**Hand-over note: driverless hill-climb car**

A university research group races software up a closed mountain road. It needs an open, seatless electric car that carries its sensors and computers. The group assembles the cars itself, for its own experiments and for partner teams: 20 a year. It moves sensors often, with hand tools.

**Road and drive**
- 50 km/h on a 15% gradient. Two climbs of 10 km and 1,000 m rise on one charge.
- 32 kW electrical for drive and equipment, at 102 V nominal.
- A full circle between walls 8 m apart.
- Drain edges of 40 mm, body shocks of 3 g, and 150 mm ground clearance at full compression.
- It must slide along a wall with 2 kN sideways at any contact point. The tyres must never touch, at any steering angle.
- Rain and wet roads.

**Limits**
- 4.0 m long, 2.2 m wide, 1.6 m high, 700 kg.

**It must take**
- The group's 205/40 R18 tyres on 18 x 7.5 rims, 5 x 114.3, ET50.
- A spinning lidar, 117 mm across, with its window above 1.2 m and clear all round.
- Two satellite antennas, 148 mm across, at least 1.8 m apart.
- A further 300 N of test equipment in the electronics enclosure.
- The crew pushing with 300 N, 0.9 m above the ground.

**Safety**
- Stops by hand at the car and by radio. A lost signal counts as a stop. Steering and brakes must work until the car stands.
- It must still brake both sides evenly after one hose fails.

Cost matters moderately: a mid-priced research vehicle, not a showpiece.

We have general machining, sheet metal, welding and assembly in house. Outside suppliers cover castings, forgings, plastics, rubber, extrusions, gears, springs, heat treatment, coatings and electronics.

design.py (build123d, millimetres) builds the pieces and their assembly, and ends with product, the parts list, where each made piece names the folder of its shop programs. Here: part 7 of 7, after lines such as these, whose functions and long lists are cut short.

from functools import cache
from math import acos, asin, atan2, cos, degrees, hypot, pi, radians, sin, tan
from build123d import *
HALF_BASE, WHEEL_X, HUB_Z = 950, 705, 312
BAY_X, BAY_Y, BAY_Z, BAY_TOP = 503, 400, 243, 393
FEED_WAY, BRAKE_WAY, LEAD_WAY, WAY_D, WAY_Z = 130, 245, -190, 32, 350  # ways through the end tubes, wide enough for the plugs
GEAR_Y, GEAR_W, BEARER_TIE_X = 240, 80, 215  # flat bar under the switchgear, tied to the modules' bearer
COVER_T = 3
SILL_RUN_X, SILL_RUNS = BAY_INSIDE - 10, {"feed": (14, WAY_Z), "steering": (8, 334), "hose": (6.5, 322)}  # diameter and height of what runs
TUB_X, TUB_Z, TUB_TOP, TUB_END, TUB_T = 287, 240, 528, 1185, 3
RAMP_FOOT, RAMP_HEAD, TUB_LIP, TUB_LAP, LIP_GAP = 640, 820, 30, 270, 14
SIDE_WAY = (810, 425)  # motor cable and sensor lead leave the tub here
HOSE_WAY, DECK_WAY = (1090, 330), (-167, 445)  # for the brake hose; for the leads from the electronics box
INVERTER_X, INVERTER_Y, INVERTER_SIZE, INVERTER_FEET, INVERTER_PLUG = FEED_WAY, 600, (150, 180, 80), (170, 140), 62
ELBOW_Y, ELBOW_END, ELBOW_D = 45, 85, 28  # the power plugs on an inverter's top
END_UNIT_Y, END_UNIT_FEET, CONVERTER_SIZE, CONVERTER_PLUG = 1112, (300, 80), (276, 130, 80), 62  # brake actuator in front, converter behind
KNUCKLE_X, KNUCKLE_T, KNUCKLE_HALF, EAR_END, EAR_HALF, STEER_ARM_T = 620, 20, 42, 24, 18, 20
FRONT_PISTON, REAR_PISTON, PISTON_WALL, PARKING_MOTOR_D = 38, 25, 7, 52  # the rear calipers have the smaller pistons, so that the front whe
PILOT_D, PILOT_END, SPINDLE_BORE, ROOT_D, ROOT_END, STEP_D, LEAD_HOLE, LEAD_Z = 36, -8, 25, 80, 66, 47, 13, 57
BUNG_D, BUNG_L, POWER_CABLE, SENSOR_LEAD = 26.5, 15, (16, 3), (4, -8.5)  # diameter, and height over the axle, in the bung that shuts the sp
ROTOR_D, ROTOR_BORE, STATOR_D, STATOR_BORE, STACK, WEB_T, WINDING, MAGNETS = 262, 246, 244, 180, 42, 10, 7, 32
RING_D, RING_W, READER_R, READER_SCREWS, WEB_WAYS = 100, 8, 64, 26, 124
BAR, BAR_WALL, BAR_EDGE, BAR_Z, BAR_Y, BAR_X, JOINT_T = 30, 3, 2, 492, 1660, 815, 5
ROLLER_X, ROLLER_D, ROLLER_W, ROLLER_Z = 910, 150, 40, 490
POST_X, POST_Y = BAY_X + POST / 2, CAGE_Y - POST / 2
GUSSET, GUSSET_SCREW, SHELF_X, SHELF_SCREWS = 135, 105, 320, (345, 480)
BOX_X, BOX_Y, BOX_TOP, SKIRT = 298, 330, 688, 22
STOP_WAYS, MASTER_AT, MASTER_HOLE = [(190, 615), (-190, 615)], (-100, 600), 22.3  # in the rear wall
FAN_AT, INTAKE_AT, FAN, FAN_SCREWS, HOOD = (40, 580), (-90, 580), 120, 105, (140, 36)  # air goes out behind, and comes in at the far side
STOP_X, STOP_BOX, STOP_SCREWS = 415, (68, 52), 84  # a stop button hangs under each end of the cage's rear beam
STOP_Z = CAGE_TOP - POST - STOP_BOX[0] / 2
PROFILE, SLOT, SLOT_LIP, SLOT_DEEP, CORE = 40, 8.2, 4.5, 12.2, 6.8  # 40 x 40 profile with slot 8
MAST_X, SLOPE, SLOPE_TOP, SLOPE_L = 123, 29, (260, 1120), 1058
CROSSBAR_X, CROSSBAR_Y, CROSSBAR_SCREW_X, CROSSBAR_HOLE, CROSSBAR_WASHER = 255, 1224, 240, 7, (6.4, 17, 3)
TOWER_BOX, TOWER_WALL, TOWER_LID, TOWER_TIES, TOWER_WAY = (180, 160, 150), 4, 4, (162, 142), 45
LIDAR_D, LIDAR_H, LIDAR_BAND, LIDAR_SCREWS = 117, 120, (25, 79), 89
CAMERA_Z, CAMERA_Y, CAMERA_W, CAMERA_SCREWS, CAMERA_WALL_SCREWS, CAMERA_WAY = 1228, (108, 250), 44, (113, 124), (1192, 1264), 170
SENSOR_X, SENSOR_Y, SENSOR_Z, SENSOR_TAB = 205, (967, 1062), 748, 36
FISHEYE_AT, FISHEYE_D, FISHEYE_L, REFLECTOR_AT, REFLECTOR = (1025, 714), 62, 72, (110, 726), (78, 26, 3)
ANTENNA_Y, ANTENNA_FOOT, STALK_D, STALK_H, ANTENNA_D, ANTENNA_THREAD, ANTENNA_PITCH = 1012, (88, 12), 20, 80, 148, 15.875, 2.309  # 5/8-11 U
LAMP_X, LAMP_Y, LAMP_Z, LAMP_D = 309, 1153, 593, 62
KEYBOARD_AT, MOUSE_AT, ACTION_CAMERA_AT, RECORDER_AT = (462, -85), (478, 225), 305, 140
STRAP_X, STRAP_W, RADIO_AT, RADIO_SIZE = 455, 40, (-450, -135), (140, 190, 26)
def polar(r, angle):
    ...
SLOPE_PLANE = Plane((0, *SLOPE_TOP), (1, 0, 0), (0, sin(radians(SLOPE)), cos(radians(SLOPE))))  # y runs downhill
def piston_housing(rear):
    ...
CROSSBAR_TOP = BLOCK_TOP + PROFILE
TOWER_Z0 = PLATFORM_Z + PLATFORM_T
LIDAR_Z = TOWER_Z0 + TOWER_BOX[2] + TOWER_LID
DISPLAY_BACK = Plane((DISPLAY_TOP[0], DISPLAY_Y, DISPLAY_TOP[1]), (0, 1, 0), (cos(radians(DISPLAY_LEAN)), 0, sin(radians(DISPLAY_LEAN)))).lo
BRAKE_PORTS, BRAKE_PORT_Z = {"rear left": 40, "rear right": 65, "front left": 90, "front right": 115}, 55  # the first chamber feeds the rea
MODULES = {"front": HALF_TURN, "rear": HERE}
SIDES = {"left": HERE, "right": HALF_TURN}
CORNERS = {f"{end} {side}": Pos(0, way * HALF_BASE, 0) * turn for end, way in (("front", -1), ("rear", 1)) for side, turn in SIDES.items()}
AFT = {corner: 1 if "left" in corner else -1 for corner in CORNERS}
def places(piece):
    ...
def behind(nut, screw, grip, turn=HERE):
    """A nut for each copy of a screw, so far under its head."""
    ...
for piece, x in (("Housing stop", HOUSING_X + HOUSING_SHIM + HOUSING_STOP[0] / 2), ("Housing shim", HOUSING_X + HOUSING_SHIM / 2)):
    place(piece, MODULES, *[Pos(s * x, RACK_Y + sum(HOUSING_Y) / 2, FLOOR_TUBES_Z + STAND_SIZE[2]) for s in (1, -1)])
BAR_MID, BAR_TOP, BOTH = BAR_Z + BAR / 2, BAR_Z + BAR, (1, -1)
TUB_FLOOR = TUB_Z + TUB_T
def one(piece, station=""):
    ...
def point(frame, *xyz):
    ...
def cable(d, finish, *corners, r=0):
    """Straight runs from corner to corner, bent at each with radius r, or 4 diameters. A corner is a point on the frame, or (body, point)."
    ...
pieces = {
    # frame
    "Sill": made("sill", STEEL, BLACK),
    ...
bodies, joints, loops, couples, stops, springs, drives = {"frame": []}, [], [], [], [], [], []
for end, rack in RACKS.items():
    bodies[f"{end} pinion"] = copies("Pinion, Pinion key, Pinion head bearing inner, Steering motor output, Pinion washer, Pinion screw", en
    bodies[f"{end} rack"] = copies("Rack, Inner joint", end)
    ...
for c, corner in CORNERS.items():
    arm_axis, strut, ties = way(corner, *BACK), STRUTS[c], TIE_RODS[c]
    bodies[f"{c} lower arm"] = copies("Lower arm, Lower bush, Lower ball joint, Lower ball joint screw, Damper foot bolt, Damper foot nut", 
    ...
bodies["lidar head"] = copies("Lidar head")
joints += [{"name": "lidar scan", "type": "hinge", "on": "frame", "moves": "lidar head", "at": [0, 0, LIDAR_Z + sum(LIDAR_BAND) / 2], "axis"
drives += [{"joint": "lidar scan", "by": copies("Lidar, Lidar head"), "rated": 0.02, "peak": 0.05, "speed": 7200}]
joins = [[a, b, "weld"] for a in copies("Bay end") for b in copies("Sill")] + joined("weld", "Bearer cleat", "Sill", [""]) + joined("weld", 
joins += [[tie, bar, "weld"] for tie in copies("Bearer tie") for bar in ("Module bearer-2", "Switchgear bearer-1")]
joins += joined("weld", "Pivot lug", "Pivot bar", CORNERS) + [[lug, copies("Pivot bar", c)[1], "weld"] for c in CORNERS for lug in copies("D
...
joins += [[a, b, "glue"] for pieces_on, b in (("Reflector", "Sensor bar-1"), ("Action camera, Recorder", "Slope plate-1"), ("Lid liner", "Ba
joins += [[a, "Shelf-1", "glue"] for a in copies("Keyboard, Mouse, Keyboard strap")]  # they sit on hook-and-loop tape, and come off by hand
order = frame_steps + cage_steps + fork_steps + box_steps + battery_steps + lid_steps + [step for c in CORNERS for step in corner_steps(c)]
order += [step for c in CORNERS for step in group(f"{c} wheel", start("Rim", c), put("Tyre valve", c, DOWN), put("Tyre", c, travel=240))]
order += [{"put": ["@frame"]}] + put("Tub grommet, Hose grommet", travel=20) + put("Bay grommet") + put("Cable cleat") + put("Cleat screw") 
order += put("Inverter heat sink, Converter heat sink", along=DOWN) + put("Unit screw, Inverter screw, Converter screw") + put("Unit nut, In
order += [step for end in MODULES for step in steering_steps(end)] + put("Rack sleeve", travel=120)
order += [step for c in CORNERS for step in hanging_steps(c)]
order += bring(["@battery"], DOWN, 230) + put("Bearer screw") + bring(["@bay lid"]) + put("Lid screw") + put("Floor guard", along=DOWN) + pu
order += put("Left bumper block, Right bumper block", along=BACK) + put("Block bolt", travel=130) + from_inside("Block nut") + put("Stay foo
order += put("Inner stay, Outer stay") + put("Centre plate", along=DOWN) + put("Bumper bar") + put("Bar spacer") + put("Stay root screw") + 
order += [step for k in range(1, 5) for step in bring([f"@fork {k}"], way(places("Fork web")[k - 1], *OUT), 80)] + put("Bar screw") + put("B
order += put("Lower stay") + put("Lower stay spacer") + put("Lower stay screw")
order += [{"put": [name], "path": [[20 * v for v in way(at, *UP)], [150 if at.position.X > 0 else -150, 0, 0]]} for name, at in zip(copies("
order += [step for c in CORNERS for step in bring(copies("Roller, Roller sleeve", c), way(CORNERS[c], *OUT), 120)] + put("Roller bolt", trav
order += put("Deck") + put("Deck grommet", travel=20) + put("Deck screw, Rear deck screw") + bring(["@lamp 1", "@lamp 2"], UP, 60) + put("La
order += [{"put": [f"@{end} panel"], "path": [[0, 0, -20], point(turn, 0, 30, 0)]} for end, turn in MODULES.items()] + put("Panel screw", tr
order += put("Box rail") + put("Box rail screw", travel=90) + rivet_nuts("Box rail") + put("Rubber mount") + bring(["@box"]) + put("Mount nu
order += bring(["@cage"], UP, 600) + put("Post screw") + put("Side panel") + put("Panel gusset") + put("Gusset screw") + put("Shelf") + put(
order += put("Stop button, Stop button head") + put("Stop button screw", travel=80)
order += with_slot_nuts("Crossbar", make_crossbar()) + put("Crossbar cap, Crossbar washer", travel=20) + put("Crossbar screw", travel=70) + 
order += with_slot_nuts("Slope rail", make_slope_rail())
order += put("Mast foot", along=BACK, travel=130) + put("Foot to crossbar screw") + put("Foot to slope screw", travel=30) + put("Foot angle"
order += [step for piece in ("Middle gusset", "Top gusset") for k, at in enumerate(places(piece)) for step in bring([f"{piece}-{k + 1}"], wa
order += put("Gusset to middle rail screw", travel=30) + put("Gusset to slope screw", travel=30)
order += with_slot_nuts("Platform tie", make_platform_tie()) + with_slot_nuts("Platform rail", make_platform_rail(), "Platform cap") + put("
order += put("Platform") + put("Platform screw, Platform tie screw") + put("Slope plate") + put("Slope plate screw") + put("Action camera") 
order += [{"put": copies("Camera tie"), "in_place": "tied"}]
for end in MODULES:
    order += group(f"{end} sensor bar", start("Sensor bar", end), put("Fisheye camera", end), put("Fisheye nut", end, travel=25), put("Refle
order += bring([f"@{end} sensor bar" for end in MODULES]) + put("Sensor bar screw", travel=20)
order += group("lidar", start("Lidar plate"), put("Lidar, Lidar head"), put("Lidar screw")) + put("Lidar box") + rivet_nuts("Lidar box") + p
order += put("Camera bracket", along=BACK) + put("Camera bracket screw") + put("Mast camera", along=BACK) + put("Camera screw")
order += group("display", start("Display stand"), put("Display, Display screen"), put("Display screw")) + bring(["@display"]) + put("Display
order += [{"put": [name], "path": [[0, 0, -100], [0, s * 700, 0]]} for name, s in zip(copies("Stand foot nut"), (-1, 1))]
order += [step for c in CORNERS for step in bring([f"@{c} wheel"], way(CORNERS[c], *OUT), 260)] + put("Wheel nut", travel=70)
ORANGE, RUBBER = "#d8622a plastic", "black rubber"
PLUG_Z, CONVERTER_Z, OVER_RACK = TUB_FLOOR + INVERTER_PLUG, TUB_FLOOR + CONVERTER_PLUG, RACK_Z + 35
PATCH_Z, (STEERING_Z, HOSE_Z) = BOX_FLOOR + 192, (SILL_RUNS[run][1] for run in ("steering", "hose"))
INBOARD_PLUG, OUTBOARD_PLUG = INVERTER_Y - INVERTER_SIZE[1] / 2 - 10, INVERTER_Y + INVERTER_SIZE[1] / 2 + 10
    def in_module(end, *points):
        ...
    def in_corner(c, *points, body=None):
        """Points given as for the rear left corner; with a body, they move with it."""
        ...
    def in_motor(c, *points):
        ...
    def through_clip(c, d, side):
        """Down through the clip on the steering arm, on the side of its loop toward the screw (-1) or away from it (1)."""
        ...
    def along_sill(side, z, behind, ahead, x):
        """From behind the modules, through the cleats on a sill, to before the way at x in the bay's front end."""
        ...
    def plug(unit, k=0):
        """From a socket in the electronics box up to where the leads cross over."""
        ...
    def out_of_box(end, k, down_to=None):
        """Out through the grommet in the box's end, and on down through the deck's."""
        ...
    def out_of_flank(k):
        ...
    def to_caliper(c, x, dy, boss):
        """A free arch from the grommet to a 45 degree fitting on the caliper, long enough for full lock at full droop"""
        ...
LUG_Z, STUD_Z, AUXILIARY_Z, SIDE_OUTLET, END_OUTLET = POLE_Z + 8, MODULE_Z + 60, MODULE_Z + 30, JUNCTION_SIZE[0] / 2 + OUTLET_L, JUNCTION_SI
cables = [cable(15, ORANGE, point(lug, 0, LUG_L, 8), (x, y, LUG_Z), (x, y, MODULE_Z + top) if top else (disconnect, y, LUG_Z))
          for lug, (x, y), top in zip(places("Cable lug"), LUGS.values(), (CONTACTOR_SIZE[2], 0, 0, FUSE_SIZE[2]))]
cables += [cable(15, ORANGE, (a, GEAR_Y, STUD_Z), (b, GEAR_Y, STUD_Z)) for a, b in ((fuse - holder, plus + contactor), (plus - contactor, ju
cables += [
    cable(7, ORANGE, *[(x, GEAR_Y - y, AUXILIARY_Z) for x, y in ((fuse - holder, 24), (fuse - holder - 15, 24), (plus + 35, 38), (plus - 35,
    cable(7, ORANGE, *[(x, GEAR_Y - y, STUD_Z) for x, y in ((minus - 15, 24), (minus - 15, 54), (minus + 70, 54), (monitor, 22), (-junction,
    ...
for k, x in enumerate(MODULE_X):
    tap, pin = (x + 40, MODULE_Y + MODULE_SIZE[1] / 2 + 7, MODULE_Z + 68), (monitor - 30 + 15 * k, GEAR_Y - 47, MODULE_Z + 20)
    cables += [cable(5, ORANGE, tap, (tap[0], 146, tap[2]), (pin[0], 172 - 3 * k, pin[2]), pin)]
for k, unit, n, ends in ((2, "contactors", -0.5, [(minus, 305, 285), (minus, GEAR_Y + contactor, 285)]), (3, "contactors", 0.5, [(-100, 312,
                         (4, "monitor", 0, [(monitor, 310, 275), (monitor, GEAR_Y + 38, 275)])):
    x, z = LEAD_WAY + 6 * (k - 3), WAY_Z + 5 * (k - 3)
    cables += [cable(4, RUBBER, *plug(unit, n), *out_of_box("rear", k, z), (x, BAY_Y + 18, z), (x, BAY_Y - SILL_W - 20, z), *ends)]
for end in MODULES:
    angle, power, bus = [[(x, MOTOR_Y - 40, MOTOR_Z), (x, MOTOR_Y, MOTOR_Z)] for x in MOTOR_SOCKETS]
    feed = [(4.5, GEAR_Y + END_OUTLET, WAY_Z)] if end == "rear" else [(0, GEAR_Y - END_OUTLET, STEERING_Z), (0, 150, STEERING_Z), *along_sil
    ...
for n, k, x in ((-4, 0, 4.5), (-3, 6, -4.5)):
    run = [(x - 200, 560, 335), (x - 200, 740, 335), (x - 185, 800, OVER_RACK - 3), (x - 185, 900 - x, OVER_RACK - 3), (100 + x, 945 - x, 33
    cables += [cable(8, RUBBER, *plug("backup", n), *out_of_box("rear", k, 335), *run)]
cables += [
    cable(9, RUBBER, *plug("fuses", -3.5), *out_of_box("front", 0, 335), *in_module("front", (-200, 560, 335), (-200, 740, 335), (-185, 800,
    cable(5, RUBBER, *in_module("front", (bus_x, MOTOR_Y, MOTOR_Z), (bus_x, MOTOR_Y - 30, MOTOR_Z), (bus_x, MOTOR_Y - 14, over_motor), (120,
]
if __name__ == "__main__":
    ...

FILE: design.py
    # corners
    for c in CORNERS:
        side, (way_y, way_z) = AFT[c], SIDE_WAY
        if "rear" in c:
            feed = [(side * SIDE_OUTLET, GEAR_Y + 17, WAY_Z), (side * FEED_WAY, GEAR_Y + 17, WAY_Z)]
        else:
            feed = [(side * 40, GEAR_Y - END_OUTLET, WAY_Z), (side * 40, 155, WAY_Z), *along_sill(side, WAY_Z, 155, -310, side * 300), (side * 220, -300, WAY_Z), (side * FEED_WAY, -300, WAY_Z)]
        cables += [
            cable(14, ORANGE, *feed, *in_corner(c, (INVERTER_X, INVERTER_Y - ELBOW_END, WAY_Z))),
            cable(POWER_CABLE[0], ORANGE, *in_corner(c, (INVERTER_X, INVERTER_Y + ELBOW_END, WAY_Z), (INVERTER_X, 725, WAY_Z), (190, 770, 415), (245, way_y, way_z + 4), (310, way_y, way_z + 4)),
                  *in_corner(c, (470, 790, 470), body="upper arm"), *through_clip(c, POWER_CABLE[0], -1), *in_corner(c, (585, HALF_BASE, HUB_Z + POWER_CABLE[1]), (KNUCKLE_X + 25, HALF_BASE, HUB_Z + POWER_CABLE[1]), body="knuckle")),
            cable(SENSOR_LEAD[0], RUBBER, *in_corner(c, (INVERTER_X + 45, OUTBOARD_PLUG, PLUG_Z), (INVERTER_X + 45, 722, PLUG_Z), (INVERTER_X + 50, 735, 365), (250, way_y, way_z - 9), (310, way_y, way_z - 9)),
                  *in_corner(c, (470, 782, 461), body="upper arm"), *through_clip(c, SENSOR_LEAD[0], 1), *in_corner(c, (575, HALF_BASE, HUB_Z + SENSOR_LEAD[1]), body="knuckle"),
                  *in_motor(c, (-SENSOR_LEAD[1], 0, 20), (0, 0, LEAD_Z + 1), (52, 0, LEAD_Z + 1), (*polar(WEB_WAYS / 2, 45), LEAD_Z + 1), (*polar(WEB_WAYS / 2, 45), 86), (READER_R - 2, 17, 86))),
        ]
        for x, y, dz in ((1, 0, -2.6), (5.5, 2.6, 2), (5.5, -2.6, 2)):
            cables += [cable(5, ORANGE, *in_motor(c, (x - 1, y, 25), (x, y, LEAD_Z + dz), (-45, y, LEAD_Z + dz), (-60, 2 * y, ROOT_END - 5), (-STATOR_BORE / 2 - 8, 6 * y, ROOT_END - 4)), r=15)]
        port = (BRAKE_PORTS[c], END_UNIT_Y - 34, TUB_FLOOR + BRAKE_PORT_Z)
        line = in_module("front", port, (port[0], 1025 if "front" in c else 995 - 10 * side, port[2]))
        if c == "front left":  # it steps over the two rear hoses
            line = in_module("front", port, (port[0], 1060, port[2]), (port[0], 1025, port[2] + 8))
        if "rear" in c:
            run = [(255, 940, OVER_RACK + 4), (255, 760, OVER_RACK + 4), (BRAKE_WAY, 640, WAY_Z), (BRAKE_WAY, 320, WAY_Z), (BRAKE_WAY + 90, 326, HOSE_Z), (SILL_RUN_X, 326, HOSE_Z)]
            line += [*in_corner(c.replace("rear", "front"), *run), *in_corner(c, *reversed(run))]
            cables += [cable(5, RUBBER, *plug("parking", side), *out_of_box("rear", 7 + (side > 0), 368), *[(190, BAY_Y + 70, 372)] * (side > 0), *in_corner(c, (228, BAY_Y + 150, 365), (243, 760, OVER_RACK), (243, 940, OVER_RACK), (225, 1010, HOSE_WAY[1])), *to_caliper(c, KNUCKLE_X - 42, -4, PARKING_MOTOR_D))]
        cables += [cable(6.5, RUBBER, *line, *in_corner(c, (235, 1010, HOSE_WAY[1])), *to_caliper(c, KNUCKLE_X - 14, 3, piston_housing("rear" in c)))]

    # electronics box
    for a, j, b, k, d in (("fuses", -2, "computer", 4, 8), ("fuses", -1, "backup", 0, 8), ("fuses", 0, "supply", 0, 5), ("fuses", 1, "navigator", 3, 4), ("fuses", 2, "switch", -5, 4), ("fuses", 3, "receiver", 1, 4),
                          ("fuses", 4, "parking", 3, 7), ("switch", -4, "computer", 3, 6), ("switch", -3, "navigator", 2, 6), ("computer bus", 0, "computer", 2, 5), ("parking bus", 0, "parking", -3, 5), ("radio", 0, "receiver", -1, 4)):
        cables += [cable(d, RUBBER, *plug(a, j), *reversed(plug(b, k)))]
    for unit, n, x in (("backup", 4, MASTER_AT[0] - 11), ("fuses", -5, MASTER_AT[0] + 11)):
        cables += [cable(8, RUBBER, *plug(unit, n), (x, BOX_Y - 85, PATCH_Z), (x, BOX_Y - 85, MASTER_AT[1]), (x, BOX_Y - COVER_T - 46, MASTER_AT[1]))]

    def out_of_rear(x, z):
        return [(x, BOX_Y - 40, PATCH_Z), (x, BOX_Y - 40, z), (x, BOX_Y + 35, z), (x, BOX_Y + 35, BOX_TOP + 40)]

    for name, s, (x, z) in zip(SIDES, BOTH, STOP_WAYS):
        cables += [cable(4, RUBBER, *plug(f"{name} stop"), *out_of_rear(x + 3 * s, z), (x + 40 * s, POST_Y, STOP_Z), (s * (STOP_X - STOP_BOX[0] / 2), POST_Y, STOP_Z))]
    (x, z), aerial = STOP_WAYS[1], point(places("Radio antenna")[0], RADIO_SIZE[0] / 2 + 12, 60, RADIO_SIZE[2] / 2)
    cables += [cable(5, RUBBER, *plug("receiver", 2), *out_of_rear(x + 3, z), (x, POST_Y - 30, 845), (30 - SHELF_X, aerial[1], 870), (30 - SHELF_X, *aerial[1:]), aerial)]
    cables += [cable(3, RUBBER, *plug("fan"), (FAN_AT[0] + 50, BOX_Y - 55, FAN_AT[1] + 50), (FAN_AT[0] + 50, BOX_Y - COVER_T - 25, FAN_AT[1] + 50))]

    # mast, sensor bars and nose
    def from_flank(unit, n, k):
        (x, y, z), flank = plug(unit, n)[0], out_of_flank(k)
        return [*plug(unit, n), (BOX_X - 100, flank[0][1], flank[0][2] + 10), *flank] if unit == "computer" else [(x, y, z), (x, y, flank[0][2]), *flank]

    screen, behind = point(DISPLAY_BACK, 0, -90, 0), point(DISPLAY_BACK, 0, -90, -50)
    cables += [
        cable(8, RUBBER, *from_flank("switch", 0, 0), (40, -20, 850), (20, 0, TOWER_Z0 + TOWER_WAY), (TOWER_BOX[0] / 2 + 32, 0, TOWER_Z0 + TOWER_WAY), (TOWER_BOX[0] / 2 + 32, 0, LIDAR_Z + 13), (LIDAR_D / 2 + 22, 0, LIDAR_Z + 13)),
        cable(7, RUBBER, *from_flank("computer", 1, 6), (318, -165, 830), behind, screen, r=40),
    ]
    for n, end in enumerate(MODULES):
        socket_at, (x, y) = (0, CAMERA_WAY, CAMERA_Z - CAMERA_W / 2 - 10), (-45, ANTENNA_Y - 12)
        cables += [
            cable(6, RUBBER, *from_flank("switch", 1 + n, 4 + n), (70, -50 - 12 * n, 862), *in_module(end, (0, CAMERA_WAY, 1030), socket_at), r=40),
            cable(5, RUBBER, *plug("navigator", -2 + n), *out_of_box(end, 1), *in_module(end, (-60, 520, 520), (-70, 800, 740), (x, y - 60, SENSOR_Z + 25), (x, y, SENSOR_Z + 25), (x, y, SENSOR_Z + ANTENNA_FOOT[1] + STALK_H + 4)), r=30),
        ]

    over_plate, plate_edge = MODULES["front"] * SLOPE_PLANE.location, -MAST_X - PROFILE
    for n, socket_at in enumerate((point(over_plate, -37, RECORDER_AT, 14), point(places("Action camera")[0], -36, 10, 85))):
        down = RECORDER_AT + 12 * n
        corners = [point(over_plate, plate_edge, down, -70), point(over_plate, plate_edge, down, 14), *[point(over_plate, -100, down + 100, 14), (socket_at[0] + 35, *socket_at[1:])] * n]
        cables += [cable(3.5, RUBBER, *from_flank("computer", -n, 2 + n), (190, -200 - 12 * n, 860), (165, -230 - 12 * n, 960), *corners, socket_at)]

    def along_deck(x):
        return in_module("front", (x, 560, BAY_TOP + 40), (x, RAMP_HEAD - 20, TUB_TOP + 10))

    for k, s in enumerate(BOTH):
        (y, z), x = FISHEYE_AT, s * (MAST_X + 38)
        cables += [
            cable(4, RUBBER, *plug("switch", 3 + k), *out_of_box("front", 2 + k), *along_deck(s * 60 - 20), *in_module("front", (s * 190, 985, TUB_TOP + 12), (s * 200, y + 45, 640), (x, y, z - 50), (x, y, z), (s * (SENSOR_X - 14), y, z)), r=40),
            cable(4, RUBBER, *plug("lamps", k - 0.5), *out_of_box("front", 7 + k), *along_deck(s * 90 - 20), *in_module("front", (s * 250, LAMP_Y - 150, TUB_TOP + 8), (s * LAMP_X, LAMP_Y - 95, LAMP_Z), (s * LAMP_X, LAMP_Y - 58, LAMP_Z)), r=40),
        ]
    cables += [cable(6, RUBBER, *plug("switch", 5), *out_of_box("front", 4), *along_deck(-20), *in_module("front", (0, 1030, TUB_TOP + 8), (0, 1100, CROSSBAR_TOP + 44), (0, CROSSBAR_Y - 74, CROSSBAR_TOP + 44)), r=40)]

    def lifted(one_pair, other_pair):
        """The angles of the lower arms, by diagonal pairs."""
        return {f"{c} suspension": one_pair if c in ("front left", "rear right") else other_pair for c in CORNERS}

    product = {
        "name": "Driverless hill-climb car with four hub motors and four-wheel steering",
        "yearly": 20,
        "pieces": pieces,
        "bodies": bodies,
        "joins": joins,
        "joints": joints,
        "loops": loops,
        "couples": couples,
        "stops": stops,
        "springs": springs,
        "drives": drives,
        "rolls": {"along": [0, -1, 0], "wheels": [[f"{c} wheel", one("Tyre", c)] for c in CORNERS]},
        "cables": cables,
        "order": order,
        "show": [
            {"light": True, "seconds": 0.3},
            {"move": {"roll": 900, "lidar scan": 720}, "seconds": 1.5},
            {"move": {"front steering": 170, "rear steering": 170, **lifted(-2.5, -2.5), "lidar scan": 1260}, "seconds": 1.1},
            {"move": {"front steering": -170, "rear steering": -170, **lifted(-2.5, -2.5), "lidar scan": 1980}, "seconds": 1.5},
            {"move": {"front steering": 0, "rear steering": 0, **lifted(-10, 0), "lidar scan": 2520}, "seconds": 1.1},
            {"move": {"roll": 1800, **lifted(0, 0), "lidar scan": 3240}, "seconds": 1.5},
        ],
        "carries": [{"on": ["Electronics box-1"], "newtons": 300}],
        # The dowel holes of each hub motor are drilled and reamed to the press size through its pieces, screwed together on their pilots, before coating.
        # The pieces are then numbered as a set and parted, and a floating reamer opens the slip holes.
        "tolerances": {"together": [["Motor drum", "Hub"], ["Stator carrier", "Spindle"], ["Caliper bracket", "Spindle"],
                                    *[[knuckle, other] for knuckle in ("Knuckle", "Right knuckle") for other in ("Caliper bracket", "Spindle")]]},
        "spec": {"grams": 600000, "size": [2 * ROLLER_X + ROLLER_D, 2 * BAR_Y + ROLLER_D, LIDAR_Z + LIDAR_H], "volts": 102, "watts": 32000},
    }
